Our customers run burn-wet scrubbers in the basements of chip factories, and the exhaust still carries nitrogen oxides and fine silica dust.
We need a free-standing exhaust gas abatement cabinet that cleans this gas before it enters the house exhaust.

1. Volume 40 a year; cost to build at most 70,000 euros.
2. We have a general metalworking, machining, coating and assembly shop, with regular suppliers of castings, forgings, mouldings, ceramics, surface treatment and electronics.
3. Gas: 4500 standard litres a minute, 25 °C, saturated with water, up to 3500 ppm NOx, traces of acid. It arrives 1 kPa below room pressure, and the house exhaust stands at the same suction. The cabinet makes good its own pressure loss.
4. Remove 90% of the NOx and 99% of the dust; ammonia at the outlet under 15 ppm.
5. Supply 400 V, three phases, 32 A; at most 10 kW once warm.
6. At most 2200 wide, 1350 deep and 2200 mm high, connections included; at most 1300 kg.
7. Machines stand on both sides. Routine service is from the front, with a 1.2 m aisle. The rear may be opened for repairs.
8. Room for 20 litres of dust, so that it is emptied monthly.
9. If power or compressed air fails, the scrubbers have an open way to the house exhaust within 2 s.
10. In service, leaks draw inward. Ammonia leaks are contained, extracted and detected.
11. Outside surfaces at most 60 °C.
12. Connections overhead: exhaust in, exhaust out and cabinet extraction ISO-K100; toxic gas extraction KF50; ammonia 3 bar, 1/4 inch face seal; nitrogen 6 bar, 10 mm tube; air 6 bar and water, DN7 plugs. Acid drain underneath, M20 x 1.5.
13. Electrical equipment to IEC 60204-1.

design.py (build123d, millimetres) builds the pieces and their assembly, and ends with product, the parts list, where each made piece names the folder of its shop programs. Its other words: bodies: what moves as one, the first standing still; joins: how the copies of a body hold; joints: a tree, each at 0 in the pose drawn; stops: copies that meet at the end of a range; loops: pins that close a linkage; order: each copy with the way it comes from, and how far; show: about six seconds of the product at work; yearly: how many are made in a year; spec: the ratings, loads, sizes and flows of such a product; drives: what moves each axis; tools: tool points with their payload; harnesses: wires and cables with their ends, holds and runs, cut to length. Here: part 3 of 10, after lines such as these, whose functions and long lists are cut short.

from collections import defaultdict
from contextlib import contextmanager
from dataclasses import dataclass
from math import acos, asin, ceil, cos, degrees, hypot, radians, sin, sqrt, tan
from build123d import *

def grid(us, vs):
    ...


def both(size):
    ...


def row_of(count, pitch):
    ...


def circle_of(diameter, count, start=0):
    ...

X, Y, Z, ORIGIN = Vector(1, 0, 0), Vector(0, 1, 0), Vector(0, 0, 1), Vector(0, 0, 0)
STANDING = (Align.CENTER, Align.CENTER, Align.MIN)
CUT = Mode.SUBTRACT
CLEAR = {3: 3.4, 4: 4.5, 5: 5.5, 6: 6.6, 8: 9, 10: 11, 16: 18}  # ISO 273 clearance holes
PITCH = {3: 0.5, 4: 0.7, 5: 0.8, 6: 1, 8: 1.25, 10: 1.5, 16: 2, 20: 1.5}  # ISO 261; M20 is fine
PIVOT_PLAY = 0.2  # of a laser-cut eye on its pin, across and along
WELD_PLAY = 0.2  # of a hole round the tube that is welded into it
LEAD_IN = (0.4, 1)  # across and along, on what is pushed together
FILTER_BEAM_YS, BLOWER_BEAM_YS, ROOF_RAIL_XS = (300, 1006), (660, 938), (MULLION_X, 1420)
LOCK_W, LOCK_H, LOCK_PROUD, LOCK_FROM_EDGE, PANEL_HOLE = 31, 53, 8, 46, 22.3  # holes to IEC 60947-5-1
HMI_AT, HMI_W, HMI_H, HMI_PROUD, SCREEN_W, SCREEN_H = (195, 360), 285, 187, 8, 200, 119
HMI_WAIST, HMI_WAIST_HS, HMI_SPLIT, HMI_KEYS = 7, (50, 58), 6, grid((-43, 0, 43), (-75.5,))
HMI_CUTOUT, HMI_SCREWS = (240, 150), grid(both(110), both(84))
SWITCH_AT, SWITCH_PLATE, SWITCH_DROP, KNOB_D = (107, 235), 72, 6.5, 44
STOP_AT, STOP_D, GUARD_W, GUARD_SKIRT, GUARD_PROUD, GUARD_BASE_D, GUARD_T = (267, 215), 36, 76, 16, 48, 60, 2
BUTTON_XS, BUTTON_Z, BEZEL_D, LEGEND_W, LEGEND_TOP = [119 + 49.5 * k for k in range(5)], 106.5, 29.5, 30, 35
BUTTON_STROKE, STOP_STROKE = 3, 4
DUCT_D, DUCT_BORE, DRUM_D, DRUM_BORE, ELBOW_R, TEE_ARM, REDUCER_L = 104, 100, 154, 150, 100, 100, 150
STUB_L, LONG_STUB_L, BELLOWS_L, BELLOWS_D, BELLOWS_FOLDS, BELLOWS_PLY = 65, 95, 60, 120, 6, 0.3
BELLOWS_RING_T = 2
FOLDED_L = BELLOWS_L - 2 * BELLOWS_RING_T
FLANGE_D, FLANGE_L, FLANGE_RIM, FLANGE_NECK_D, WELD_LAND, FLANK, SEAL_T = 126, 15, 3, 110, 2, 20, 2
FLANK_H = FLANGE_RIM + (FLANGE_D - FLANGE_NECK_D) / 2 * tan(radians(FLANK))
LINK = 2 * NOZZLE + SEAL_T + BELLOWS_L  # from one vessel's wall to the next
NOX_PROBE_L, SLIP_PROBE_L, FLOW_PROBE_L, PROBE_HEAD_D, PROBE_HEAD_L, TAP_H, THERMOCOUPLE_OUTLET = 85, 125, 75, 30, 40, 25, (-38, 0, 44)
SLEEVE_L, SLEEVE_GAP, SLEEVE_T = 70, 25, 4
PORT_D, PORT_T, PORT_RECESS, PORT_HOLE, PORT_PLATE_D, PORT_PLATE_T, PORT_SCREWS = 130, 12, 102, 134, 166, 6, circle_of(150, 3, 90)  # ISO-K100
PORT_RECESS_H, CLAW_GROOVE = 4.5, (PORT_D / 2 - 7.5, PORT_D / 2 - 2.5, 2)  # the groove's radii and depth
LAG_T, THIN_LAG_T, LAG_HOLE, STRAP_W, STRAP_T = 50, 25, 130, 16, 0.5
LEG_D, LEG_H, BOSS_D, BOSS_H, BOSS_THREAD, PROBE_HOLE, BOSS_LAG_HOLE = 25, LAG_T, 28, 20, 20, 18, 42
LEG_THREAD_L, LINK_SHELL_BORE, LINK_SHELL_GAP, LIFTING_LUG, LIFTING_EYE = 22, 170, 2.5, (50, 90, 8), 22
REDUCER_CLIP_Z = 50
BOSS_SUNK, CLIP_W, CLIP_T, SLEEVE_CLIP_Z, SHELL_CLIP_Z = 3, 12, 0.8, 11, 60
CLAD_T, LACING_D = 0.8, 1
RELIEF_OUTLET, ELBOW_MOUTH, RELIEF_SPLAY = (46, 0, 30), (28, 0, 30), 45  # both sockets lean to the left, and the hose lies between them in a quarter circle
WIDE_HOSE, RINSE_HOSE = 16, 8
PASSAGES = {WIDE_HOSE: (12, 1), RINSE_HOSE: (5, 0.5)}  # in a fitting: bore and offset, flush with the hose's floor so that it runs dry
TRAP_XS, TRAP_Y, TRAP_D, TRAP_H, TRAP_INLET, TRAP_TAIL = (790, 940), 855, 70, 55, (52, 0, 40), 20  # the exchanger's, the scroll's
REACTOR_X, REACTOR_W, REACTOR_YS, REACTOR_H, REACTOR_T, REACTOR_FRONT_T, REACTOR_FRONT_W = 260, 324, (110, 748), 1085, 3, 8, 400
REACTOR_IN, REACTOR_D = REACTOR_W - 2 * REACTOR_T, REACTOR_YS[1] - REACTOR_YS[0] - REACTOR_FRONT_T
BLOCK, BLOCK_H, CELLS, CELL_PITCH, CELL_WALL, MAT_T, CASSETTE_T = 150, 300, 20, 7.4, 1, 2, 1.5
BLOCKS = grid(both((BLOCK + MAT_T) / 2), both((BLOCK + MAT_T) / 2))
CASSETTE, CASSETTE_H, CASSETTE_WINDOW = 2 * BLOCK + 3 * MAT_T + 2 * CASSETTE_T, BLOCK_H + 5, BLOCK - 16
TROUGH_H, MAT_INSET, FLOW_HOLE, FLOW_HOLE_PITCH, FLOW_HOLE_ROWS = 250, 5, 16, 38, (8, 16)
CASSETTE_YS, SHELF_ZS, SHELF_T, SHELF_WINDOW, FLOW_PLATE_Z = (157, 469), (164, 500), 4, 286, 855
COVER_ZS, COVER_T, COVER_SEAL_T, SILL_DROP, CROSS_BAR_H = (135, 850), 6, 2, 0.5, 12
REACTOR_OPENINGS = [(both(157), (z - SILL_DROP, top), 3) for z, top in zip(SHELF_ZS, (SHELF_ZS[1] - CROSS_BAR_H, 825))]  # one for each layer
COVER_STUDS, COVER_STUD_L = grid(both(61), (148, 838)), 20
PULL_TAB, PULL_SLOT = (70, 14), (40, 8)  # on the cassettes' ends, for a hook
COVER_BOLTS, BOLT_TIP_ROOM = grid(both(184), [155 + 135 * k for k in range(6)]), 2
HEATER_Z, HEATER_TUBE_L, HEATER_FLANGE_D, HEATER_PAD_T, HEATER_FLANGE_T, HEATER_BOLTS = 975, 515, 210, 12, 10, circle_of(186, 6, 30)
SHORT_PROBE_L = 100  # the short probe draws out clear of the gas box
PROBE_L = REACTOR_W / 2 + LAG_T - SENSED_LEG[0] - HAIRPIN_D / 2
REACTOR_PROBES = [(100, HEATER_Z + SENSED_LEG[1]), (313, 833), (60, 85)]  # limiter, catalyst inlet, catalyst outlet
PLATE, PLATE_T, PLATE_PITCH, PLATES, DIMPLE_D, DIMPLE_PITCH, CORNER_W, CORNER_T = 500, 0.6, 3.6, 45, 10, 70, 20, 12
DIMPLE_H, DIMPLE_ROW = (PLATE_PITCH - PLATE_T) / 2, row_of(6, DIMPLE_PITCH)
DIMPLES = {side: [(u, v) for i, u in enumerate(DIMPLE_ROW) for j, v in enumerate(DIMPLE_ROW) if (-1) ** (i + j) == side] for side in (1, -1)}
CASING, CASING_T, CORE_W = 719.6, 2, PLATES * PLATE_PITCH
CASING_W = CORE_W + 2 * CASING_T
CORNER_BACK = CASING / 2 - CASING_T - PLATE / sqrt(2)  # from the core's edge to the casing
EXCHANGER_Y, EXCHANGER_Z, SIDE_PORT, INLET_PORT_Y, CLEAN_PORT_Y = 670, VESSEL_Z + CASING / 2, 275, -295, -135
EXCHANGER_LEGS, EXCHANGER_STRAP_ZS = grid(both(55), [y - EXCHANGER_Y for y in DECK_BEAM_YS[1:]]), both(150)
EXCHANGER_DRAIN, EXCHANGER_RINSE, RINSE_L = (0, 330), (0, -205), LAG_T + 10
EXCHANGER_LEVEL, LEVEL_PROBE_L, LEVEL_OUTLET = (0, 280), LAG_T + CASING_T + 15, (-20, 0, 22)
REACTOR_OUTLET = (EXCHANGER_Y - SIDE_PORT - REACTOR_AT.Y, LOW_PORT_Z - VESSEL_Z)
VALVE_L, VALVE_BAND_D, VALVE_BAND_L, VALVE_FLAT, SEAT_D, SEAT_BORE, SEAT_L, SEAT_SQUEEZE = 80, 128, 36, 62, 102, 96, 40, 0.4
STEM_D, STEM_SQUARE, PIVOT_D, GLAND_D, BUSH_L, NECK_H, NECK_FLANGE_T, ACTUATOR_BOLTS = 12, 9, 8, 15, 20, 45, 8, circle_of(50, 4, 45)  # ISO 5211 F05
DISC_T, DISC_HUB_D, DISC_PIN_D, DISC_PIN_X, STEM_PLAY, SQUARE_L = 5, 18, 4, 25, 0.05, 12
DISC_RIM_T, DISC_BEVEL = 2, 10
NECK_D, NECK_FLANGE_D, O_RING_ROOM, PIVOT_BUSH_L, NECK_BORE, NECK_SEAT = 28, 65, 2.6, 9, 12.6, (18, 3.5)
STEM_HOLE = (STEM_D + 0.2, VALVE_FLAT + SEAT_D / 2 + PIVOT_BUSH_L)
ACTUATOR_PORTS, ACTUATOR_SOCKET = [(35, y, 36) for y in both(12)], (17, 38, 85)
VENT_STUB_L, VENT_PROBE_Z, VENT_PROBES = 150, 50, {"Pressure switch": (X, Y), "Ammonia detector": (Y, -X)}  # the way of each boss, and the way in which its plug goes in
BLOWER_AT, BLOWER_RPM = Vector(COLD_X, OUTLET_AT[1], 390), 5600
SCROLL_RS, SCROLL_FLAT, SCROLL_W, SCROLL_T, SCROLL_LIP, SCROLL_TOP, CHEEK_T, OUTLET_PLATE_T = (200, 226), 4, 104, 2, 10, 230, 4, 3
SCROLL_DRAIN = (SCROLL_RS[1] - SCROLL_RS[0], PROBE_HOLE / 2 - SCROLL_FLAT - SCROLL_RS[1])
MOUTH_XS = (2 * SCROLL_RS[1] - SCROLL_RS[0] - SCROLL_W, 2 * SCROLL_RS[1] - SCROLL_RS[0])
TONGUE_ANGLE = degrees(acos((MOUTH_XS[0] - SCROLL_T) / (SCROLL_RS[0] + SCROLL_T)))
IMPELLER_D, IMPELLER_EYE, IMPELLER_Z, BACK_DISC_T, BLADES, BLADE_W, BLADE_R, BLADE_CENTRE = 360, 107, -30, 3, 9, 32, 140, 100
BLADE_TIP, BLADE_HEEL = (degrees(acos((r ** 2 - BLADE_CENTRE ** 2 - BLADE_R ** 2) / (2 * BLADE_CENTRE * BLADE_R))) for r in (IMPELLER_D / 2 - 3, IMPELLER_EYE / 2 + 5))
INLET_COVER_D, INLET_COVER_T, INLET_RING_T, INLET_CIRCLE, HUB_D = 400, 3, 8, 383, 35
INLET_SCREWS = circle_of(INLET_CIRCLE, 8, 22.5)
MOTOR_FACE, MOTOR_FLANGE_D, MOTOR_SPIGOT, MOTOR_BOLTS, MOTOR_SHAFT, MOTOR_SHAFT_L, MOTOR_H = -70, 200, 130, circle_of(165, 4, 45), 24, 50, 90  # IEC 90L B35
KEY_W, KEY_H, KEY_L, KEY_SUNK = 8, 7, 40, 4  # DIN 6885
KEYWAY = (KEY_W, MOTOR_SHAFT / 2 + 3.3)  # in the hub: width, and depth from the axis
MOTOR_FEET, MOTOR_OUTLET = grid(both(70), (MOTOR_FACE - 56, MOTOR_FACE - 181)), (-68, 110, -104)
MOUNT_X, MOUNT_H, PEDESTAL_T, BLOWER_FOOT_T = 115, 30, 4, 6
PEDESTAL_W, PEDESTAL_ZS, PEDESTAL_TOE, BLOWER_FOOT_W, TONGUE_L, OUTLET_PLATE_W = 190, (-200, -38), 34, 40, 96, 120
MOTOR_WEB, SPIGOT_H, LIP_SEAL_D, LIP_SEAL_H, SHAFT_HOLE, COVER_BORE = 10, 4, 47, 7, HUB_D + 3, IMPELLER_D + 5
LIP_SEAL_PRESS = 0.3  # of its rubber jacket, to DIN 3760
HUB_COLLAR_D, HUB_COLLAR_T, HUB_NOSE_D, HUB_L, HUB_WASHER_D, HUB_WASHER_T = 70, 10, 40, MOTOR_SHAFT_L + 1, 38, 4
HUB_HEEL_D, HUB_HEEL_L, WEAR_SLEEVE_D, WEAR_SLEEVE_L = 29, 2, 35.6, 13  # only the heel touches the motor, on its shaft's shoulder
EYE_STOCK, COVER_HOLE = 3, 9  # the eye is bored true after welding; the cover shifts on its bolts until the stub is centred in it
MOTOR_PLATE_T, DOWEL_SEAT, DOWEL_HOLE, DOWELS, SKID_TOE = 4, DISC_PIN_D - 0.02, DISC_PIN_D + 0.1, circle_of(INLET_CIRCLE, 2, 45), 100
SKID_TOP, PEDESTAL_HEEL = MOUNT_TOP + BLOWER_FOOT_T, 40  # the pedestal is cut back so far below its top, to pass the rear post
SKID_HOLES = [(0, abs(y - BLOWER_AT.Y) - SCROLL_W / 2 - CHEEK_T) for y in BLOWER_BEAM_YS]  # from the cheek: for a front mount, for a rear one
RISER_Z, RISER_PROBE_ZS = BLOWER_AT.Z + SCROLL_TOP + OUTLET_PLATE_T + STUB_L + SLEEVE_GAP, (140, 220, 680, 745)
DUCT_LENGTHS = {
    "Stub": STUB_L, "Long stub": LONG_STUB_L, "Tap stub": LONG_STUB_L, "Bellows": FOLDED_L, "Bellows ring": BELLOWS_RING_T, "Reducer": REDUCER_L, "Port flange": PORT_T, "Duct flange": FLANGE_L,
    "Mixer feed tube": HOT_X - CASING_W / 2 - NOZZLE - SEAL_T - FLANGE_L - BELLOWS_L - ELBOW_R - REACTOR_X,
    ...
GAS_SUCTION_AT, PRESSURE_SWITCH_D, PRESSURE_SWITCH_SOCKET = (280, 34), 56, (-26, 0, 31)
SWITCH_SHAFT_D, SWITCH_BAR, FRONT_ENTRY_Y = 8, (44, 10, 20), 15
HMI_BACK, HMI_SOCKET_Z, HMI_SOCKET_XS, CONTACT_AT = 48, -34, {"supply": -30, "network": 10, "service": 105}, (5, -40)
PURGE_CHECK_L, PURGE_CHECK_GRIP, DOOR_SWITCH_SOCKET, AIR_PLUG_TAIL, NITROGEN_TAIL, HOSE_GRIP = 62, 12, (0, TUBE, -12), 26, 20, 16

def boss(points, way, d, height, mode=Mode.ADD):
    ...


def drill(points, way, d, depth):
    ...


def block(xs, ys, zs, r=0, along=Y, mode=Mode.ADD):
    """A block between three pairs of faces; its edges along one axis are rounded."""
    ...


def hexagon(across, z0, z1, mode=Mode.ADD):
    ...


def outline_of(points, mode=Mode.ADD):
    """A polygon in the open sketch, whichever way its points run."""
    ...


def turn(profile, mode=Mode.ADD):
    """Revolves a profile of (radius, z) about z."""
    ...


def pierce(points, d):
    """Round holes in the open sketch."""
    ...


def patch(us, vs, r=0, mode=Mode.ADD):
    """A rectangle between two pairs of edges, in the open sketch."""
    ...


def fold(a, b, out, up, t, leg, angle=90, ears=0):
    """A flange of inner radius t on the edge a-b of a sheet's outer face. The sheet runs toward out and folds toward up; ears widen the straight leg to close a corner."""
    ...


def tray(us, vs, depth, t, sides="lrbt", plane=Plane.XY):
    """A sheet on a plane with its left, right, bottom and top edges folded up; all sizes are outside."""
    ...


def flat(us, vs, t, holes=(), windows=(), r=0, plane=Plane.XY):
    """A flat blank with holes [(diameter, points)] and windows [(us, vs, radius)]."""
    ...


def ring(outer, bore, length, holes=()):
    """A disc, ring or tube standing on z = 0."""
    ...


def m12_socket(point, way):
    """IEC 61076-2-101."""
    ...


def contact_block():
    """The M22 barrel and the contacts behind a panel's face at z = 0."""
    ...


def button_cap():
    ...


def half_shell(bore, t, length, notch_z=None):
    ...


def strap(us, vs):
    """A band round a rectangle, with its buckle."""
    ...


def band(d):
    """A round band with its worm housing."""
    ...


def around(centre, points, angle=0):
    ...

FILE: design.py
def make_touch_panel_case():
    edge = HMI_CUTOUT[1] / 2 - 0.5
    with BuildPart() as piece:
        block(both(HMI_W / 2), both(HMI_H / 2), (0, HMI_PROUD - 1), 3, Z)
        block(both(HMI_CUTOUT[0] / 2 - 0.5), both(edge), (-HMI_BACK, 0), 3, Z)
        drill(HMI_SCREWS, Z, 4, 6.5)
        for x, size in zip(HMI_SOCKET_XS.values(), ((10.5, 16, 8), (12, 26, 7), (12.5, 24, 5))):
            with Locations((x, -edge, HMI_SOCKET_Z)):
                Box(*size, mode=CUT)
    return piece.part


def make_touch_panel_bezel():
    edge, (inner, outer) = HMI_W / 2 - 1.5, HMI_WAIST_HS
    with BuildPart() as piece:
        with BuildSketch(Plane.XY.offset(HMI_PROUD - 1)):
            patch(both(edge), (HMI_SPLIT / 2, HMI_H / 2 - 1.5), 2)
            Rectangle(SCREEN_W, SCREEN_H, mode=CUT)
            for side in (-1, 1):
                outline_of([(side * edge, 0), (side * edge, outer), (side * (edge - HMI_WAIST), inner), (side * (edge - HMI_WAIST), 0)], CUT)
        extrude(amount=1)
    return piece.part


def make_touch_panel_keypad():
    half = make_touch_panel_bezel()
    with BuildPart() as piece:
        add(half.mirror(Plane.XZ))
        with BuildSketch(Plane.XY.offset(HMI_PROUD)):
            with Locations(*HMI_KEYS):
                Circle(6.5)
                Circle(5, mode=CUT)
        extrude(amount=-0.6, mode=CUT)
    return piece.part


def make_touch_panel_screen():
    return flat(both(SCREEN_W / 2 - 1.5), both(SCREEN_H / 2 - 1.5), 0.6, plane=Plane.XY.offset(HMI_PROUD - 1))


def make_rotary_switch():
    """Switches the control on, at 24 V."""
    with BuildPart() as piece:
        block(both(SWITCH_PLATE / 2), [v - SWITCH_DROP for v in both(SWITCH_PLATE / 2)], (0, 6), 2, Z)
        contact_block()
        drill([(0, 0, 6)], -Z, SWITCH_SHAFT_D + 0.1, 18)
    return piece.part


def make_rotary_switch_knob():
    stem = SWITCH_SHAFT_D / 2
    with BuildPart() as piece:
        turn([(0, -11), (stem, -11), (stem, 6), (KNOB_D / 2, 6), (KNOB_D / 2 - 1, 14), (0, 14)])
        with BuildSketch(Plane.XY.offset(14)):
            SlotOverall(KNOB_D - 3, 11, rotation=90)
        extrude(amount=17)
        fillet(piece.faces().sort_by(Axis.Z)[-1].edges(), 3)
    return piece.part


def make_stop_guard():
    """A hood that widens from its round base to the front."""
    with BuildPart() as piece:
        for wall, mode in ((0, Mode.ADD), (GUARD_T, CUT)):
            for z, width in ((wall, GUARD_BASE_D + 1), (GUARD_PROUD, GUARD_W)):
                with BuildSketch(Plane.XY.offset(z)):
                    with Locations((0, -GUARD_W / 2)):
                        SlotCenterToCenter(GUARD_W, width - 2 * wall, rotation=90)
            loft(ruled=True, mode=mode)
        split(bisect_by=Plane.XZ.offset(GUARD_SKIRT), keep=Keep.BOTTOM)
        boss([ORIGIN], Z, GUARD_BASE_D, GUARD_T)
        drill([ORIGIN], Z, PANEL_HOLE, GUARD_T)
    return piece.part


def make_stop_switch():
    with BuildPart() as piece:
        boss([ORIGIN], Z, BEZEL_D, 12)
        contact_block()
        turn([(0, 12), (4.05, 12), (4.05, -4), (6.1, -4), (6.1, -6 - STOP_STROKE), (0, -6 - STOP_STROKE)], CUT)
    return piece.part


def make_stop_mushroom():
    skirt = 12 + STOP_STROKE
    with BuildPart() as piece:
        turn([(0, -6), (6, -6), (6, -4), (4, -4), (4, skirt), (14, skirt), (14, 30), (STOP_D / 2, 32), (STOP_D / 2, 43), (0, 43)])
        fillet(piece.faces().sort_by(Axis.Z)[-1].edges(), 4)
    return piece.part


def make_legend_holder():
    with BuildPart() as piece:
        with BuildSketch():
            Circle(LEGEND_W / 2)
            patch(both(LEGEND_W / 2), (0, LEGEND_TOP))
            Circle(PANEL_HOLE / 2, mode=CUT)
        extrude(amount=2)
        block(both(LEGEND_W / 2), (LEGEND_W / 2, LEGEND_TOP), (2, 4))
    return piece.part


def make_legend_plate():
    return flat(both(LEGEND_W / 2 - 2), (LEGEND_W / 2 + 1, LEGEND_TOP - 1.5), 0.8, plane=Plane.XY.offset(4))


def make_button_switch():
    with BuildPart() as piece:
        turn([(0, 0), (BEZEL_D / 2, 0), (BEZEL_D / 2 - 1, 11), (0, 11)])
        contact_block()
        turn([(0, 11), (11.5, 11), (11.5, 9 - BUTTON_STROKE), (4.05, 9 - BUTTON_STROKE), (4.05, -4), (6.1, -4), (6.1, -6 - BUTTON_STROKE), (0, -6 - BUTTON_STROKE)], CUT)
    return piece.part


def make_green_button():
    return button_cap()


def make_blue_button():
    return button_cap()


def make_white_button():
    return button_cap()


def make_service_socket():
    with BuildPart() as piece:
        turn([(0, 0), (16.5, 0), (16.5, 8), (15, 10), (0, 10)])
        block(both(6), (-20.5, 23.5), (0, 7), 2, Z)
        boss([ORIGIN], -Z, 22, 20)
        block(both(2.6), both(6.3), (-20, -10), mode=CUT)
    return piece.part


# ---- Ducts

def make_duct_flange():
    """V-band flange; its weld end is at z = 0."""
    with BuildPart() as piece:
        turn([(DUCT_BORE / 2, 0), (DUCT_D / 2, 0), (DUCT_D / 2, WELD_LAND), (FLANGE_NECK_D / 2, 5), (FLANGE_NECK_D / 2, FLANGE_L - FLANK_H), (FLANGE_D / 2, FLANGE_L - FLANGE_RIM), (FLANGE_D / 2, FLANGE_L), (DUCT_BORE / 2, FLANGE_L)])
    return piece.part


def make_duct_gasket():
    """As pressed, a fifth thinner than it comes."""
    return ring(FLANGE_D + 1, DUCT_BORE + 1, SEAL_T)


def make_v_band_clamp():
    """A rolled strip that springs open, with a loop at each end for the T-bolt."""
    rim, lip, t = FLANGE_D / 2 + 0.6, FLANGE_NECK_D / 2 + 1.5, 0.8
    root, mouth = (SEAL_T / 2 + FLANGE_RIM + (FLANGE_D / 2 - r) * tan(radians(FLANK)) for r in (rim, lip))
    eyes = [(rim + 6.4, y, -7) for y in both(12)]
    with BuildPart() as piece:
        turn([(lip, mouth), (rim, root), (rim, -root), (lip, -mouth), (lip, -mouth - t), (rim + t, -root - t / 2), (rim + t, root + t / 2), (lip, mouth + t)])
        block((0, FLANGE_D), both(3), both(FLANGE_L), mode=CUT)
        boss(eyes, Z, 14, 14)
        drill(eyes, Z, 14 - 2 * t, 14)
        boss([(rim + 6.4, -14, 0)], Y, 5, 44)
        boss([(rim + 6.4, 19, 0)], Y, 8, 4)
    return piece.part


def make_stub():
    return ring(DUCT_D, DUCT_BORE, STUB_L)


def make_long_stub():
    return ring(DUCT_D, DUCT_BORE, LONG_STUB_L)


def make_tap_stub():
    with BuildPart() as piece:
        add(ring(DUCT_D, DUCT_BORE, LONG_STUB_L))
        drill([(0, 0, LONG_STUB_L / 2)], -Y, BOSS_D, DUCT_D)
    return piece.part


def make_vent_stub():
    """All the cabinet's air leaves through it, past the suction switch and the ammonia detector."""
    with BuildPart() as piece:
        add(ring(DUCT_D, DUCT_BORE, VENT_STUB_L), rotation=(0, 0, 180))
        for way, _ in VENT_PROBES.values():
            drill([Z * VENT_PROBE_Z], way, BOSS_D, DUCT_D)
    return piece.part


def make_mixer_feed_tube():
    return ring(DUCT_D, DUCT_BORE, DUCT_LENGTHS["Mixer feed tube"])


def make_clean_gas_tube():
    return ring(DUCT_D, DUCT_BORE, DUCT_LENGTHS["Clean gas tube"])


def make_down_tube():
    return ring(DUCT_D, DUCT_BORE, DUCT_LENGTHS["Down tube"])


def make_suction_tube():
    return ring(DUCT_D, DUCT_BORE, DUCT_LENGTHS["Suction tube"])


def make_riser_tube():
    with BuildPart() as piece:
        add(ring(DUCT_D, DUCT_BORE, DUCT_LENGTHS["Riser tube"]), rotation=(0, 0, -90))
        drill([(0, 0, z) for z in RISER_PROBE_ZS], -Y, BOSS_D, DUCT_D)
    return piece.part


def make_bellows():
    """The room that its folds take."""
    return ring(BELLOWS_D, DUCT_BORE, FOLDED_L)


def make_bellows_ring():
    """Takes the last crest of a bellows on one face, and the duct on the other."""
    return ring(BELLOWS_D, DUCT_BORE, BELLOWS_RING_T)


def make_elbow():
    """Starts along z and turns toward x."""
    with BuildPart() as piece:
        with BuildSketch():
            Circle(DUCT_D / 2)
            Circle(DUCT_BORE / 2, mode=CUT)
        revolve(axis=Axis((ELBOW_R, 0, 0), Y), revolution_arc=90)
    return piece.part


def make_tee():
    with BuildPart() as piece:
        for d, mode in ((DUCT_D, Mode.ADD), (DUCT_BORE, CUT)):
            boss([ORIGIN], Z, d, 2 * TEE_ARM, mode)
            boss([(0, 0, TEE_ARM)], X, d - 0.2, TEE_ARM, mode)
    return piece.part


def make_reducer():
    with BuildPart() as piece:
        turn([(DRUM_BORE / 2, 0), (DRUM_D / 2, 0), (DUCT_D / 2, REDUCER_L), (DUCT_BORE / 2, REDUCER_L)])
    return piece.part


def make_port_flange():
    """ISO-K100 (ISO 1609), with its claw groove in the back."""
    rim, (inner, outer, depth) = PORT_D / 2, CLAW_GROOVE
    with BuildPart() as piece:
        turn([(DUCT_BORE / 2, 0), (inner, 0), (inner, depth), (outer, depth), (outer, 0), (rim, 0), (rim, PORT_T), (PORT_RECESS / 2, PORT_T), (PORT_RECESS / 2, PORT_T - PORT_RECESS_H), (DUCT_BORE / 2, PORT_T - PORT_RECESS_H)])
    return piece.part


def make_port_plate():
    return ring(PORT_PLATE_D, DUCT_D + WELD_PLAY, PORT_PLATE_T, [(5, PORT_SCREWS)])


def make_sleeve():
    return ring(DUCT_D + 2 * SLEEVE_T, DUCT_D - 0.4, SLEEVE_L)


def make_hose_clip():
    return band(DUCT_D + 2 * SLEEVE_T)


def make_leg():
    with BuildPart() as piece:
        Cylinder(LEG_D / 2, LEG_H, align=STANDING)
        drill([ORIGIN], Z, 8, LEG_THREAD_L)
    return piece.part


def make_sensor_boss():
    """Tapped M20 x 1.5."""
    return ring(BOSS_D, BOSS_THREAD, BOSS_H)


def make_duct_shell():
    return half_shell(DUCT_D, THIN_LAG_T, DUCT_LENGTHS["Clean gas tube"])


def turned_shell(profile):
    """Half a turn of a profile of (radius, z)."""
    with BuildPart() as piece:
        with BuildSketch(Plane.XZ):
            outline_of(profile)
        revolve(axis=Axis.Z, revolution_arc=180)
    return piece.part


def make_feed_tube_shell():
    return half_shell(DUCT_D, THIN_LAG_T, DUCT_LENGTHS["Mixer feed tube"] - STUB_L + LAG_T)


def make_reducer_shell():
    """With the seat that its clip presses into the wool."""
    seat = [(LINK_SHELL_BORE / 2 + THIN_LAG_T, REDUCER_CLIP_Z + z) for z in both(CLIP_W / 2 + 1)]
    return turned_shell([(DRUM_D / 2, 0), (DRUM_D / 2 + LAG_T, 0), *seat, (DUCT_D / 2 + THIN_LAG_T, REDUCER_L), (DUCT_D / 2, REDUCER_L)])


def make_elbow_shell():
    with BuildPart() as piece:
        with BuildSketch():
            Circle(DUCT_D / 2 + THIN_LAG_T)
            Circle(DUCT_D / 2, mode=CUT)
            patch(both(DUCT_D), (-DUCT_D, 0), mode=CUT)
        revolve(axis=Axis((ELBOW_R, 0, 0), Y), revolution_arc=90)
    return piece.part


def make_link_shell():
    """Its lips sit on the stubs, one against the bellows and one against the flange's neck."""
    end, lip, seat, bore = LINK / 2 - LAG_T - LINK_SHELL_GAP, LINK / 2 - STUB_L, DUCT_D / 2, LINK_SHELL_BORE / 2
    rim, neck = bore + THIN_LAG_T, lip - WELD_LAND
    return turned_shell([(bore, neck), (seat, neck), (seat, end), (rim, end), (rim, -end), (seat, -end), (seat, -lip), (bore, -lip)])

def make_link_shell_clip():
    return band(LINK_SHELL_BORE + 2 * THIN_LAG_T)


def make_lacing_wire():
    """A turn of wire round two half shells."""
    with BuildPart() as piece:
        Torus((DUCT_D + LACING_D) / 2 + THIN_LAG_T, LACING_D / 2)
    return piece.part


def make_packing():
    """Fills the gap between a stub and the board round it."""
    return ring(LAG_HOLE, DUCT_D, LAG_T)


def make_short_packing():
    return ring(LAG_HOLE, DUCT_D, THIN_LAG_T)


def make_lifting_lug():
    w, h, t = LIFTING_LUG
    with BuildPart() as piece:
        with BuildSketch(Plane.XZ):
            patch(both(w / 2), (0, h - w / 2))
            with Locations((0, h - w / 2)):
                Circle(w / 2)
                Circle(LIFTING_EYE / 2, mode=CUT)
        extrude(amount=t / 2, both=True)
    return piece.part


def lug_slots(points):
    """Where lifting lugs pass a board."""
    return [([u + k for k in both(LIFTING_LUG[0] / 2 + 3)], [v + k for k in both(LIFTING_LUG[2])], 7) for u, v in points]


def make_long_socket():
    """Tapped M20 x 1.5. It stands through the lagging, so that a spanner reaches what is screwed into it."""
    with BuildPart() as piece:
        add(ring(BOSS_D, BOSS_THREAD - PITCH[BOSS_THREAD], LAG_T))
        drill([(0, 0, LAG_T)], -Z, BOSS_THREAD, BOSS_H)
    return piece.part


# ---- Sensors that screw into the bosses

def sensor_plug():
    boss([ORIGIN], -Z, BOSS_THREAD, 12)
    hexagon(24, 0, 9)


def probe_socket(length):
    return (-PROBE_HEAD_D / 2 + 2, 0, length - PROBE_HEAD_L / 2)


def gas_probe(length):
    """The cell under its cap, a cooling neck, and the head with the electronics."""
    head, neck = PROBE_HEAD_D / 2, length - PROBE_HEAD_L
    with BuildPart() as piece:
        sensor_plug()
        turn([(0, -36), (4, -36), (6, -28), (6, 0), (9, 0), (9, 28), (6.5, 32), (6.5, neck), (head, neck), (head, length - 2), (head - 2, length), (0, length)])
        m12_socket(probe_socket(length), -X)
    return piece.part


def thermocouple(length):
    with BuildPart() as piece:
        sensor_plug()
        turn([(0, -length), (3, -length), (3, 0), (5, 0), (5, 22), (12, 22), (22, 34), (22, 56), (16, 64), (0, 64)])
        boss([THERMOCOUPLE_OUTLET], X, 16, 30)
    return piece.part


def make_thermocouple():
    """The limiter's presses its sprung tip on a heating element; it is unscrewed before the heater is drawn."""
    return thermocouple(PROBE_L)


def make_short_thermocouple():
    return thermocouple(SHORT_PROBE_L)


def make_nox_sensor():
    return gas_probe(NOX_PROBE_L)


def make_ammonia_slip_sensor():
    return gas_probe(SLIP_PROBE_L)


def make_flow_sensor():
    """The heated element lies in a window of the stem, near the duct's axis."""
    head, neck = PROBE_HEAD_D / 2, FLOW_PROBE_L - PROBE_HEAD_L
    with BuildPart() as piece:
        sensor_plug()
        turn([(0, -76), (4.5, -76), (4.5, 0), (6.5, 0), (6.5, neck), (head, neck), (head, FLOW_PROBE_L - 2), (head - 2, FLOW_PROBE_L), (0, FLOW_PROBE_L)])
        block(both(5), both(2), (-73, -61), mode=CUT)
        m12_socket(Z * FLOW_PROBE_L, Z)
    return piece.part


def make_pressure_tap():
    with BuildPart() as piece:
        sensor_plug()
        hexagon(14, 9, TAP_H)
        drill([(0, 0, -12)], Z, 4, TAP_H + 12)
    return piece.part


def hose_elbow(d):
    """On a plug M20, with a socket for a hose; it swivels until its hexagon is tight."""
    (reach, _, high), (bore, offset) = ELBOW_MOUTH, PASSAGES[d]
    sensor_plug()
    block(both(12), both(12), (9, high + 12), 5, Z)
    boss([ELBOW_MOUTH], -X, d + 6, reach)
    drill([(0, 0, -12)], Z, 14, high + 19)
    drill([ELBOW_MOUTH], -X, d, HOSE_GRIP)
    drill([(reach, 0, high + offset)], -X, bore, reach)


def make_hose_elbow():
    with BuildPart() as piece:
        hose_elbow(WIDE_HOSE)
    return piece.part


def make_drain_trap():
    """Stands in the floor pan, and the site's acid drain screws on its tail. It passes only water: its float and flap are not drawn"""
    bore, offset = PASSAGES[WIDE_HOSE]
    with BuildPart() as piece:
        turn([(0, -TRAP_TAIL), (BOSS_THREAD / 2, -TRAP_TAIL), (BOSS_THREAD / 2, 0), (TRAP_D / 2, 0), (TRAP_D / 2, TRAP_H - 3), (TRAP_D / 2 - 3, TRAP_H), (0, TRAP_H)])
        boss([TRAP_INLET], -X, WIDE_HOSE + 6, TRAP_INLET[0])
        drill([TRAP_INLET], -X, WIDE_HOSE, HOSE_GRIP)
        drill([Vector(TRAP_INLET) - Z * offset], -X, bore, TRAP_INLET[0])
        drill([Z * 4], Z, TRAP_D - 6, TRAP_H - 8)
        drill([Z * 4], -Z, 14, TRAP_TAIL + 4)
    return piece.part


def make_level_switch():
    """Its tip stands 15 over the exchanger's floor, under half the height of the duct's sill."""
    with BuildPart() as piece:
        sensor_plug()
        turn([(0, -LEVEL_PROBE_L), (6, 6 - LEVEL_PROBE_L), (6, 0), (11, 0), (11, 32), (0, 32)])
        boss([LEVEL_OUTLET], X, 10, 12)
    return piece.part


def make_pressure_switch():
    """Closes while the room at its stem stands under the cabinet's pressure."""
    rim = PRESSURE_SWITCH_D / 2
    with BuildPart() as piece:
        sensor_plug()
        turn([(0, 9), (8, 9), (8, 14), (rim, 18), (rim, 44), (rim - 4, 48), (0, 48)])
        drill([(0, 0, -12)], Z, 5, 24)
        m12_socket(PRESSURE_SWITCH_SOCKET, -X)
    return piece.part


def make_rinse_nozzle():
    """Sprays water on the core's raw gas face while a hose is coupled on the roof; it runs down the sloping channels to the drain."""
    with BuildPart() as piece:
        turn([(0, 5 - RINSE_L), (5, -RINSE_L), (8, -RINSE_L), (8, 0), (0, 0)])
        hose_elbow(RINSE_HOSE)
        drill([ORIGIN], -Z, 2, RINSE_L)
    return piece.part


def make_relief_valve():
    """Lets gas round the shut outlet valve, either way; its two sprung plates are not drawn"""
    with BuildPart() as piece:
        sensor_plug()
        turn([(0, 9), (11, 9), (11, 13), (26, 16), (26, 52), (20, 60), (0, 60)])
        boss([RELIEF_OUTLET], -X, WIDE_HOSE + 6, RELIEF_OUTLET[0])
        drill([(0, 0, -12)], Z, 14, 32)
        drill([RELIEF_OUTLET], -X, WIDE_HOSE, HOSE_GRIP)
    return piece.part


# ---- Butterfly valves; all but body, seat, disc and its pin are drawn with the stem along z

def make_valve_body():
    end = VALVE_L / 2
    half = [(VALVE_BAND_D / 2, VALVE_BAND_L / 2), (FLANGE_NECK_D / 2, VALVE_BAND_L / 2), (FLANGE_NECK_D / 2, end - FLANK_H), (FLANGE_D / 2, end - FLANGE_RIM), (FLANGE_D / 2, end), (DUCT_BORE / 2, end), (DUCT_BORE / 2, SEAT_L / 2), (SEAT_D / 2, SEAT_L / 2)]
    with BuildPart() as piece:
        turn(half + [(r, -z) for r, z in half[::-1]])
        block((VALVE_FLAT, VALVE_BAND_D), both(40), both(20), mode=CUT)
        for hole in (STEM_HOLE, NECK_SEAT):
            drill([(VALVE_FLAT, 0, 0)], -X, *hole)
    return piece.part


def make_valve_seat():
    with BuildPart() as piece:
        Cylinder(SEAT_D / 2, SEAT_L)
        Cylinder(SEAT_BORE / 2, SEAT_L, mode=CUT)
        drill([ORIGIN], X, STEM_D, SEAT_D)
        drill([ORIGIN], -X, PIVOT_D, SEAT_D)
    return piece.part


def disc_blank(radius):
    """The rim and the ends of the hub lie on one sphere; the narrow rim enters the seat with 8 N m."""
    half = [(0, DISC_T / 2), (SEAT_BORE / 2 - DISC_BEVEL, DISC_T / 2), (SEAT_BORE / 2 - 1, DISC_RIM_T / 2), (SEAT_D / 2, DISC_RIM_T / 2)]
    with BuildPart() as piece:
        turn(half + [(r, -z) for r, z in half[::-1]])
        boss([(-SEAT_D / 2, 0, 0)], X, DISC_HUB_D, SEAT_D)
        Sphere(radius, rotation=(0, 0, 45), mode=Mode.INTERSECT)
    return piece.part


def make_valve_disc():
    with BuildPart() as piece:
        add(disc_blank(SEAT_BORE / 2 + SEAT_SQUEEZE))
        drill([(-SEAT_D / 2, 0, 0)], X, STEM_D, SEAT_D)
        drill([(DISC_PIN_X, 0, -DISC_HUB_D / 2)], Z, DISC_PIN_D, DISC_HUB_D)
    return piece.part


def make_disc_pin():
    with BuildPart() as piece:
        Cylinder(DISC_PIN_D / 2, DISC_HUB_D, align=STANDING)
        chamfer(piece.edges().filter_by(GeomType.CIRCLE), 0.4)
    return piece.part


def valve_neck(gland):
    """Its spigot centres it on the body; the gland is finished after welding, in line with the pivot's seat."""
    floor, bore, neck, rim, back = NECK_H - BUSH_L - O_RING_ROOM, NECK_BORE / 2, NECK_D / 2, NECK_FLANGE_D / 2, NECK_H - NECK_FLANGE_T
    spigot, foot, mouth = (NECK_SEAT[0] - STEM_PLAY) / 2, 0.5 - NECK_SEAT[1], GLAND_D / 2 + LEAD_IN[0]
    lead_in = (mouth - gland / 2) * LEAD_IN[1] / LEAD_IN[0]
    with BuildPart() as piece:
        turn([(bore, foot), (spigot, foot), (spigot, 0), (neck, 0), (neck, back), (rim, back), (rim, NECK_H), (mouth, NECK_H), (gland / 2, NECK_H - lead_in), (gland / 2, floor), (bore, floor)])
        drill([(x, y, NECK_H) for x, y in ACTUATOR_BOLTS], -Z, CLEAR[6], NECK_FLANGE_T)
    return piece.part


def make_valve_neck():
    return valve_neck(GLAND_D)


def make_valve_stem():
    low, top, hub, play = PIVOT_PLAY - SEAT_D / 2 - PIVOT_BUSH_L, VALVE_FLAT + NECK_H, SEAT_BORE / 2 - 2, STEM_PLAY / 2
    (step, run), r = LEAD_IN, STEM_D / 2 - STEM_PLAY / 2
    with BuildPart() as piece:
        turn([(0, low), (PIVOT_D / 2 - play - step, low), (PIVOT_D / 2 - play, low + run), (PIVOT_D / 2 - play, -hub), (r - step, -hub), (r, run - hub), (r, top + SQUARE_L), (0, top + SQUARE_L)])
        with BuildSketch(Plane.XY.offset(top)):
            Circle(STEM_D)
            Rectangle(STEM_SQUARE - STEM_PLAY, STEM_SQUARE - STEM_PLAY, mode=CUT)
        extrude(amount=SQUARE_L, mode=CUT)
        drill([(-r, 0, DISC_PIN_X)], X, DISC_PIN_D, STEM_D)
    return piece.part


def make_stem_bush():
    return ring(GLAND_D, STEM_D + STEM_PLAY, BUSH_L)


def make_pivot_bush():
    return ring(STEM_HOLE[0], PIVOT_D + STEM_PLAY, PIVOT_BUSH_L)


def make_stem_o_ring():
    with BuildPart() as piece:
        Torus(STEM_D / 2 + 1, 1)
    return piece.part


def make_actuator_case():
    with BuildPart() as piece:
        block(both(31), both(58), (0, 72), 6)
        boss([(0, -75, 36)], Y, 58, 150)
        block(both(17), (20, 56), (72, 98), 3, Z)
        block((31, 35), both(22), (16, 56))
        drill(ACTUATOR_PORTS, -X, 6, 10)
        m12_socket(ACTUATOR_SOCKET, X)
        drill([ORIGIN], Z, 22.1, 72)
        drill(ACTUATOR_BOLTS, Z, 6, 10)
    return piece.part


def make_actuator_pinion():
    with BuildPart() as piece:
        turn([(0, 0.2), (11, 0.2), (11, 72), (17, 72), (17, 92), (0, 92)])
        block(both(16), both(3), (92, 98))
        block(both(STEM_SQUARE / 2), both(STEM_SQUARE / 2), (0, 12.2), mode=CUT)
    return piece.part


# ---- Blower

def scroll_outline(grow, mode=Mode.ADD):
    """The room inside the scroll, grown all round: two arcs with a short flat between them, and the mouth."""
    r1, r2 = (r + grow for r in SCROLL_RS)
    centre, left, right = SCROLL_RS[1] - SCROLL_RS[0], MOUTH_XS[0] - grow, MOUTH_XS[1] + grow
    tongue = (left, sqrt(r1 ** 2 - left ** 2))
    with BuildLine() as edge:
        ThreePointArc(tongue, (0, r1), (-r1, 0))
        Line((-r1, 0), (-r1, -SCROLL_FLAT))
        ThreePointArc((-r1, -SCROLL_FLAT), (centre, -SCROLL_FLAT - r2), (right, -SCROLL_FLAT))
        Polyline((right, -SCROLL_FLAT), (right, SCROLL_TOP), (left, SCROLL_TOP), tongue)
    make_face(edge.edges(), mode=mode)


def cheek(bore, *drains):
    with BuildPart() as piece:
        with BuildSketch():
            scroll_outline(SCROLL_T + SCROLL_LIP)
            Circle(bore / 2, mode=CUT)
            if drains:
                pierce(drains, PROBE_HOLE)
        extrude(amount=CHEEK_T)
    return piece.part


def make_scroll():
    with BuildPart() as piece:
        with BuildSketch():
            scroll_outline(SCROLL_T)
            scroll_outline(0, CUT)
            corner = circle_of(2 * (SCROLL_RS[0] + SCROLL_T), 1, TONGUE_ANGLE)[0]
            outline_of([(0, 0), (MOUTH_XS[0] + 10, 0), (MOUTH_XS[0] + 10, SCROLL_TOP), (corner[0], SCROLL_TOP), corner], CUT)
        extrude(amount=SCROLL_W / 2, both=True)
    return piece.part


def make_scroll_tongue():
    return flat((-TONGUE_L, 0), both(SCROLL_W / 2), -SCROLL_T, plane=Plane.YZ)


def make_blower_back_cheek():
    return cheek(COVER_BORE, SCROLL_DRAIN)


def make_blower_front_cheek():
    return cheek(COVER_BORE)


def make_cheek_ring():
    """Tapped M6, reamed for two dowels, and seal-welded on a cheek, which closes its holes."""
    return ring(INLET_COVER_D, COVER_BORE, INLET_RING_T, [(6, INLET_SCREWS), (DOWEL_SEAT, DOWELS)])


def motor_plate(*holes):
    return ring(INLET_COVER_D, MOTOR_FLANGE_D + WELD_PLAY, MOTOR_PLATE_T, [(CLEAR[6], INLET_SCREWS), *holes])


def make_motor_plate():
    """Draws out to the rear with motor, seal and impeller; the dowels bring it back to its place."""
    return motor_plate((DOWEL_HOLE, DOWELS))


def make_blower_outlet_plate():
    return flat(both(OUTLET_PLATE_W / 2), both(OUTLET_PLATE_W / 2), OUTLET_PLATE_T, [(DUCT_BORE, [(0, 0)])], r=3)


def make_blower_foot():
    """A skid: the motor's pedestal slides out on the rear pair, and the inlet cover is set down on the front pair."""
    return flat(both(BLOWER_FOOT_W / 2), (0, SKID_HOLES[1][1] + SKID_TOE), BLOWER_FOOT_T, [(CLEAR[8], SKID_HOLES)])


def make_motor_adapter():
    """Takes the IEC FF165 spigot and the lip seal."""
    t, (step, run) = -MOTOR_FACE - SCROLL_W / 2 - CHEEK_T, LEAD_IN
    rim, spigot, seal, bore, floor = MOTOR_FLANGE_D / 2, MOTOR_SPIGOT / 2, LIP_SEAL_D / 2, SHAFT_HOLE / 2, SPIGOT_H + LIP_SEAL_H
    with BuildPart() as piece:
        turn([(rim, 0), (rim, t), (bore, t), (bore, floor), (seal, floor), (seal, SPIGOT_H + run), (seal + step, SPIGOT_H), (spigot, SPIGOT_H), (spigot, run), (spigot + step, 0)])
        drill(MOTOR_BOLTS, Z, 10, t)
    return piece.part


def make_lip_seal():
    rim = (LIP_SEAL_D + LIP_SEAL_PRESS) / 2
    with BuildPart() as piece:
        turn([(rim, 0), (rim, LIP_SEAL_H), (22, LIP_SEAL_H), (22, 1.5), (19.5, 1.5), (19.5, 6), (WEAR_SLEEVE_D / 2, 5), (18.6, 0)])
    return piece.part


def make_inlet_cover():
    return ring(INLET_COVER_D, DUCT_D + WELD_PLAY, INLET_COVER_T, [(COVER_HOLE, INLET_SCREWS)])


def make_cheek_gasket():
    """As pressed, a fifth thinner than it comes."""
    return ring(INLET_COVER_D, COVER_BORE, SEAL_T, [(CLEAR[6], INLET_SCREWS + DOWELS)])


def make_impeller_hub():
    bore, rim, nose, seat, (step, run) = MOTOR_SHAFT / 2, HUB_COLLAR_D / 2, HUB_NOSE_D / 2, IMPELLER_Z - MOTOR_FACE, LEAD_IN
    with BuildPart() as piece:
        turn([(bore, run), (bore + step, 0), (HUB_HEEL_D / 2, 0), (HUB_HEEL_D / 2, HUB_HEEL_L), (HUB_D / 2 - step, HUB_HEEL_L), (HUB_D / 2, HUB_HEEL_L + run),
              (HUB_D / 2, seat - HUB_COLLAR_T), (rim, seat - HUB_COLLAR_T), (rim, seat), (nose, seat), (nose, HUB_L), (bore, HUB_L)])
        block((0, KEYWAY[1]), both(KEYWAY[0] / 2), (0, HUB_L), mode=CUT)
    return piece.part


def make_wear_sleeve():
    """The hard track of the lip seal."""
    return ring(WEAR_SLEEVE_D, HUB_D - 0.06, WEAR_SLEEVE_L)


def make_impeller_disc():
    return ring(IMPELLER_D, HUB_NOSE_D + WELD_PLAY / 2, BACK_DISC_T)


def make_impeller_blade():
    """Curved backward; drawn about the centre of its arc."""
    with BuildPart() as piece:
        with BuildSketch(Plane.XZ.rotated((0, 0, BLADE_TIP))):
            patch((BLADE_R, BLADE_R + SCROLL_T), (0, BLADE_W))
        revolve(axis=Axis.Z, revolution_arc=BLADE_HEEL - BLADE_TIP)
    return piece.part


def make_impeller_shroud():
    return ring(IMPELLER_D, IMPELLER_EYE, SCROLL_T)


def make_impeller_washer():
    return ring(HUB_WASHER_D, CLEAR[8], HUB_WASHER_T)


def make_motor_case():
    """The origin lies on the flange's face."""
    with BuildPart() as piece:
        turn([(0, 3.5), (MOTOR_SPIGOT / 2, 3.5), (MOTOR_SPIGOT / 2, 0), (MOTOR_FLANGE_D / 2, 0), (MOTOR_FLANGE_D / 2, -MOTOR_WEB), (62, -MOTOR_WEB), (62, -42), (76, -48), (76, -205), (88, -205), (88, -255), (72, -272), (0, -272)])
        with BuildSketch(Plane.XY.offset(-52)):
            with PolarLocations(80, 24, 7.5):
                Rectangle(14, 3)
        extrude(amount=-153)
        for side in (-1, 1):
            block((side * 42, side * 84), (-MOTOR_H, MOTOR_WEB - MOTOR_H), (-196, -43))
            block((side * 42, side * 54), (-MOTOR_H, -50), (-196, -50))
        block(both(46), (70, 132), (-150, -58), 8)
        boss([MOTOR_OUTLET], X, 24, 22)
        drill(MOTOR_BOLTS, -Z, 12, MOTOR_WEB)
        drill([(x, -MOTOR_H, z - MOTOR_FACE) for x, z in MOTOR_FEET], Y, 10, MOTOR_WEB)
        drill([ORIGIN], Z, 44, 3.5)
        drill([ORIGIN], -Z, 30.1, 200)
        drill([(0, 0, -64)], -Z, 81, 112)
        with BuildSketch(Plane.XY.offset(-272)):
            with PolarLocations(44, 16):
                SlotOverall(44, 6)
        extrude(amount=5, mode=CUT)
    return piece.part


def make_motor_shaft():
    with BuildPart() as piece:
        turn([(0, -200), (15, -200), (15, -175), (40, -175), (40, -65), (15, -65), (15, 0), (MOTOR_SHAFT / 2, 0), (MOTOR_SHAFT / 2, MOTOR_SHAFT_L), (0, MOTOR_SHAFT_L)])
        drill([(0, 0, MOTOR_SHAFT_L)], -Z, 8, 19)
        with BuildSketch(Plane.YZ.offset(MOTOR_SHAFT / 2 - KEY_SUNK)):
            with Locations((0, MOTOR_SHAFT_L / 2)):
                SlotOverall(KEY_L, KEY_W, rotation=90)
        extrude(amount=KEY_H, mode=CUT)
    return piece.part


def make_motor_key():
    with BuildPart() as piece:
        with BuildSketch(Plane.YZ):
            SlotOverall(KEY_L, KEY_W, rotation=90)
        extrude(amount=KEY_H)
    return piece.part


def make_motor_pedestal():
    """A hat section; the origin lies under the motor's flange, on the plane of its feet."""
    t, high, half, zs = PEDESTAL_T, -MOTOR_H - SKID_TOP, PEDESTAL_W / 2, PEDESTAL_ZS
    with BuildPart() as piece:
        block(both(half - 2 * t), (-t, 0), zs)
        for side in (-1, 1):
            fold(*[(side * (half - 2 * t), 0, z) for z in zs], X * side, -Y, t, high - 4 * t)
            fold(*[(side * (half - t), 2 * t - high, z) for z in zs], -Y, X * side, t, PEDESTAL_TOE)
        block(both(PEDESTAL_W), (-high, 4 * t - high), (zs[0], zs[0] + PEDESTAL_HEEL), mode=CUT)
        drill([(x, 0, z - MOTOR_FACE) for x, z in MOTOR_FEET], -Y, CLEAR[8], t)
        drill([(x, -high, BLOWER_AT.Y - BLOWER_BEAM_YS[1] - MOTOR_FACE) for x in both(MOUNT_X)], Y, CLEAR[8], t)
    return piece.part


def make_rubber_mount():
    with BuildPart() as piece:
        turn([(0, -12), (4, -12), (4, 0), (15, 0), (15, MOUNT_H), (4, MOUNT_H), (4, MOUNT_H - 13), (0, MOUNT_H - 13)])
    return piece.part


# ---- Exchangers

def exchanger_plate(sides):
    """Two edges stand up and close the channel. Dimples rise and sink in turn, and meet those of the crossed plates next to it."""
    rise, r = DIMPLE_H, DIMPLE_D / 2
    with BuildPart() as piece:
        tray(both(PLATE / 2), both(PLATE / 2), PLATE_PITCH, PLATE_T, "lr")
        for side in sides:
            with BuildPart(mode=Mode.PRIVATE) as dimple:
                turn([(0, side * rise), (r, side * rise), (r + rise, 0), (r + rise, PLATE_T), (r, side * rise + PLATE_T), (0, side * rise + PLATE_T)])
            drill(DIMPLES[side], Z, 2 * (r + rise), PLATE_T)
            with Locations(*DIMPLES[side]):
                add(dimple.part)
    return piece.part


def make_exchanger_plate():
    return exchanger_plate((1, -1))


def make_exchanger_end_plate():
    return exchanger_plate((1,))


def make_core_corner():
    """A bar whose groove takes an edge of the core, and whose back lies flat on the casing. Seal-welded to both, it parts two chambers."""
    with BuildPart() as piece:
        with BuildSketch():
            with Locations(Rot(0, 0, 45) * Pos(CORNER_BACK - CORNER_T / 2, 0)):
                Rectangle(CORNER_T, CORNER_W)
            patch((-CORNER_W, 0), (-CORNER_W, 0), mode=CUT)
        extrude(amount=CORE_W)
    return piece.part


def make_core_cover():
    """Closes the last channel; it is welded to the last plate and the corners while the chambers are still open."""
    return flat(both(CASING / sqrt(8)), both(CASING / sqrt(8)), CASING_T)


def chamber_plate(*ports):
    """Closes one of the four chambers beside the core's cover."""
    edge = CASING / 2
    with BuildPart() as piece:
        with BuildSketch():
            outline_of([(edge, 0), (edge, edge), (0, edge)])
            if ports:
                pierce(ports, DUCT_BORE)
        extrude(amount=CASING_T)
    return piece.part


def make_chamber_plate():
    return chamber_plate()


def make_chamber_port_plate():
    return chamber_plate((SIDE_PORT, SIDE_PORT))


def make_casing_side():
    return flat(both(CASING / 2), both(CASING / 2), CASING_T, [(DUCT_BORE, [(SIDE_PORT, SIDE_PORT)])])


def make_casing_hot_side():
    return flat(both(CASING / 2), both(CASING / 2), CASING_T, [(DUCT_BORE, grid(both(SIDE_PORT), (-SIDE_PORT,)))])


def make_casing_end():
    return flat(both(CORE_W / 2), both(CASING / 2 - CASING_T), CASING_T)


def make_casing_floor():
    return flat(both(CORE_W / 2), both(CASING / 2), CASING_T)


def make_casing_port_wall():
    return flat(both(CORE_W / 2), both(CASING / 2), CASING_T, [(DUCT_BORE, [(0, INLET_PORT_Y)]), (PROBE_HOLE, [EXCHANGER_RINSE])])


def make_casing_drain_floor():
    return flat(both(CORE_W / 2), both(CASING / 2), CASING_T, [(DUCT_BORE, [(0, INLET_PORT_Y)]), (PROBE_HOLE, [EXCHANGER_DRAIN, EXCHANGER_LEVEL])])


def make_casing_lid():
    return flat(both(CORE_W / 2), both(CASING / 2), CASING_T, [(DUCT_BORE, [(0, CLEAN_PORT_Y)])])


def casing_board(width, *holes, lugs=()):
    return flat(both(width / 2), both(CASING / 2 + LAG_T), LAG_T, holes, lug_slots(lugs))


def make_casing_side_board():
    return casing_board(CASING + 2 * LAG_T, (LAG_HOLE, [(SIDE_PORT, SIDE_PORT)]))


def make_casing_hot_side_board():
    return casing_board(CASING + 2 * LAG_T, (LAG_HOLE, grid(both(SIDE_PORT), (-SIDE_PORT,))))


def make_casing_end_board():
    return flat(both(CASING_W / 2), both(CASING / 2), LAG_T)


def make_hot_top_board():
    return casing_board(CASING_W, (LAG_HOLE, [(0, CLEAN_PORT_Y)]), lugs=[(0, 0)])


def make_hot_floor_board():
    return casing_board(CASING_W, (LEG_D + 1, EXCHANGER_LEGS))


def make_cold_top_board():
    return casing_board(CASING_W, (LAG_HOLE, [(0, INLET_PORT_Y)]), (BOSS_D + 1, [EXCHANGER_RINSE]), lugs=[(0, 0)])


def make_cold_floor_board():
    return casing_board(CASING_W, (LAG_HOLE, [(0, INLET_PORT_Y)]), (LEG_D + 1, EXCHANGER_LEGS), (BOSS_D + 1, [EXCHANGER_DRAIN, EXCHANGER_LEVEL]))


def make_casing_strap():
    return strap(both(CASING_W / 2 + LAG_T), both(CASING / 2 + LAG_T))


# ---- Reactor

def reactor_deck(t, holes=(), windows=()):
    return flat(both(REACTOR_IN / 2), (0, REACTOR_D - REACTOR_T), t, holes, windows)


def make_reactor_left_wall():
    return flat((0, REACTOR_D), (0, REACTOR_H), REACTOR_T, plane=Plane.YZ)


def make_reactor_right_wall():
    return flat((0, REACTOR_D), (0, REACTOR_H), REACTOR_T, [(DUCT_BORE, [REACTOR_OUTLET]), (PROBE_HOLE, REACTOR_PROBES)], plane=Plane.YZ)


def make_reactor_rear_wall():
    return flat(both(REACTOR_IN / 2), (0, REACTOR_H), REACTOR_T, [(DUCT_BORE, [(0, HEATER_Z)])], plane=Plane.XZ)


def make_reactor_end():
    return reactor_deck(REACTOR_T)


def make_reactor_shelf():
    return reactor_deck(SHELF_T, windows=[(both(SHELF_WINDOW / 2), [y + v for v in both(SHELF_WINDOW / 2)], 8) for y in CASSETTE_YS])


def make_flow_plate():
    holes = grid(*(row_of(count, FLOW_HOLE_PITCH) for count in FLOW_HOLE_ROWS))
    return reactor_deck(CASING_T, [(FLOW_HOLE, around((0, (REACTOR_D - REACTOR_T) / 2), holes))])


def make_reactor_front():
    return flat(both(REACTOR_FRONT_W / 2), (0, REACTOR_H), REACTOR_FRONT_T, [(8, COVER_BOLTS), (DRUM_BORE, [(0, HEATER_Z)])], REACTOR_OPENINGS, plane=Plane.XZ)


def make_reactor_cover():
    return flat(both(REACTOR_FRONT_W / 2), COVER_ZS, COVER_T, [(CLEAR[8], COVER_BOLTS + COVER_STUDS)], r=8, plane=Plane.XZ)


def make_cover_stud():
    return ring(8, 0, COVER_STUD_L)


def make_reactor_cover_gasket():
    """As pressed, a fifth thinner than it comes."""
    return flat(both(REACTOR_FRONT_W / 2), COVER_ZS, COVER_SEAL_T, [(CLEAR[8], COVER_BOLTS + COVER_STUDS)], REACTOR_OPENINGS, 8, Plane.XZ)


def make_catalyst_block():
    with BuildPart() as piece:
        with BuildSketch():
            Rectangle(BLOCK, BLOCK)
            with GridLocations(CELL_PITCH, CELL_PITCH, CELLS, CELLS):
                Rectangle(CELL_PITCH - CELL_WALL, CELL_PITCH - CELL_WALL, mode=CUT)
        extrude(amount=BLOCK_H)
    return piece.part


def make_catalyst_mat():
    inside = both(CASSETTE / 2 - CASSETTE_T)
    return flat(inside, inside, TROUGH_H - 2 * MAT_INSET, windows=[([x + v for v in both(BLOCK / 2)], [y + v for v in both(BLOCK / 2)], 0) for x, y in BLOCKS])


def make_cassette_trough():
    with BuildPart() as piece:
        tray(both(CASSETTE / 2), both(CASSETTE / 2 - CASSETTE_T), TROUGH_H, CASSETTE_T, "lr")
        with BuildSketch():
            with Locations(*BLOCKS):
                RectangleRounded(CASSETTE_WINDOW, CASSETTE_WINDOW, 5)
        extrude(amount=CASSETTE_T, mode=CUT)
    return piece.part


def make_cassette_end():
    with BuildPart() as piece:
        with BuildSketch(Plane.XZ):
            patch(both(CASSETTE / 2), (0, CASSETTE_H), 2 * CASSETTE_T)
            patch(both(PULL_TAB[0] / 2), (BLOCK_H, CASSETTE_H + PULL_TAB[1]), 2 * CASSETTE_T)
            patch(both(PULL_SLOT[0] / 2), (CASSETTE_H, CASSETTE_H + PULL_SLOT[1]), 2 * CASSETTE_T, CUT)
        extrude(amount=CASSETTE_T)
    return piece.part
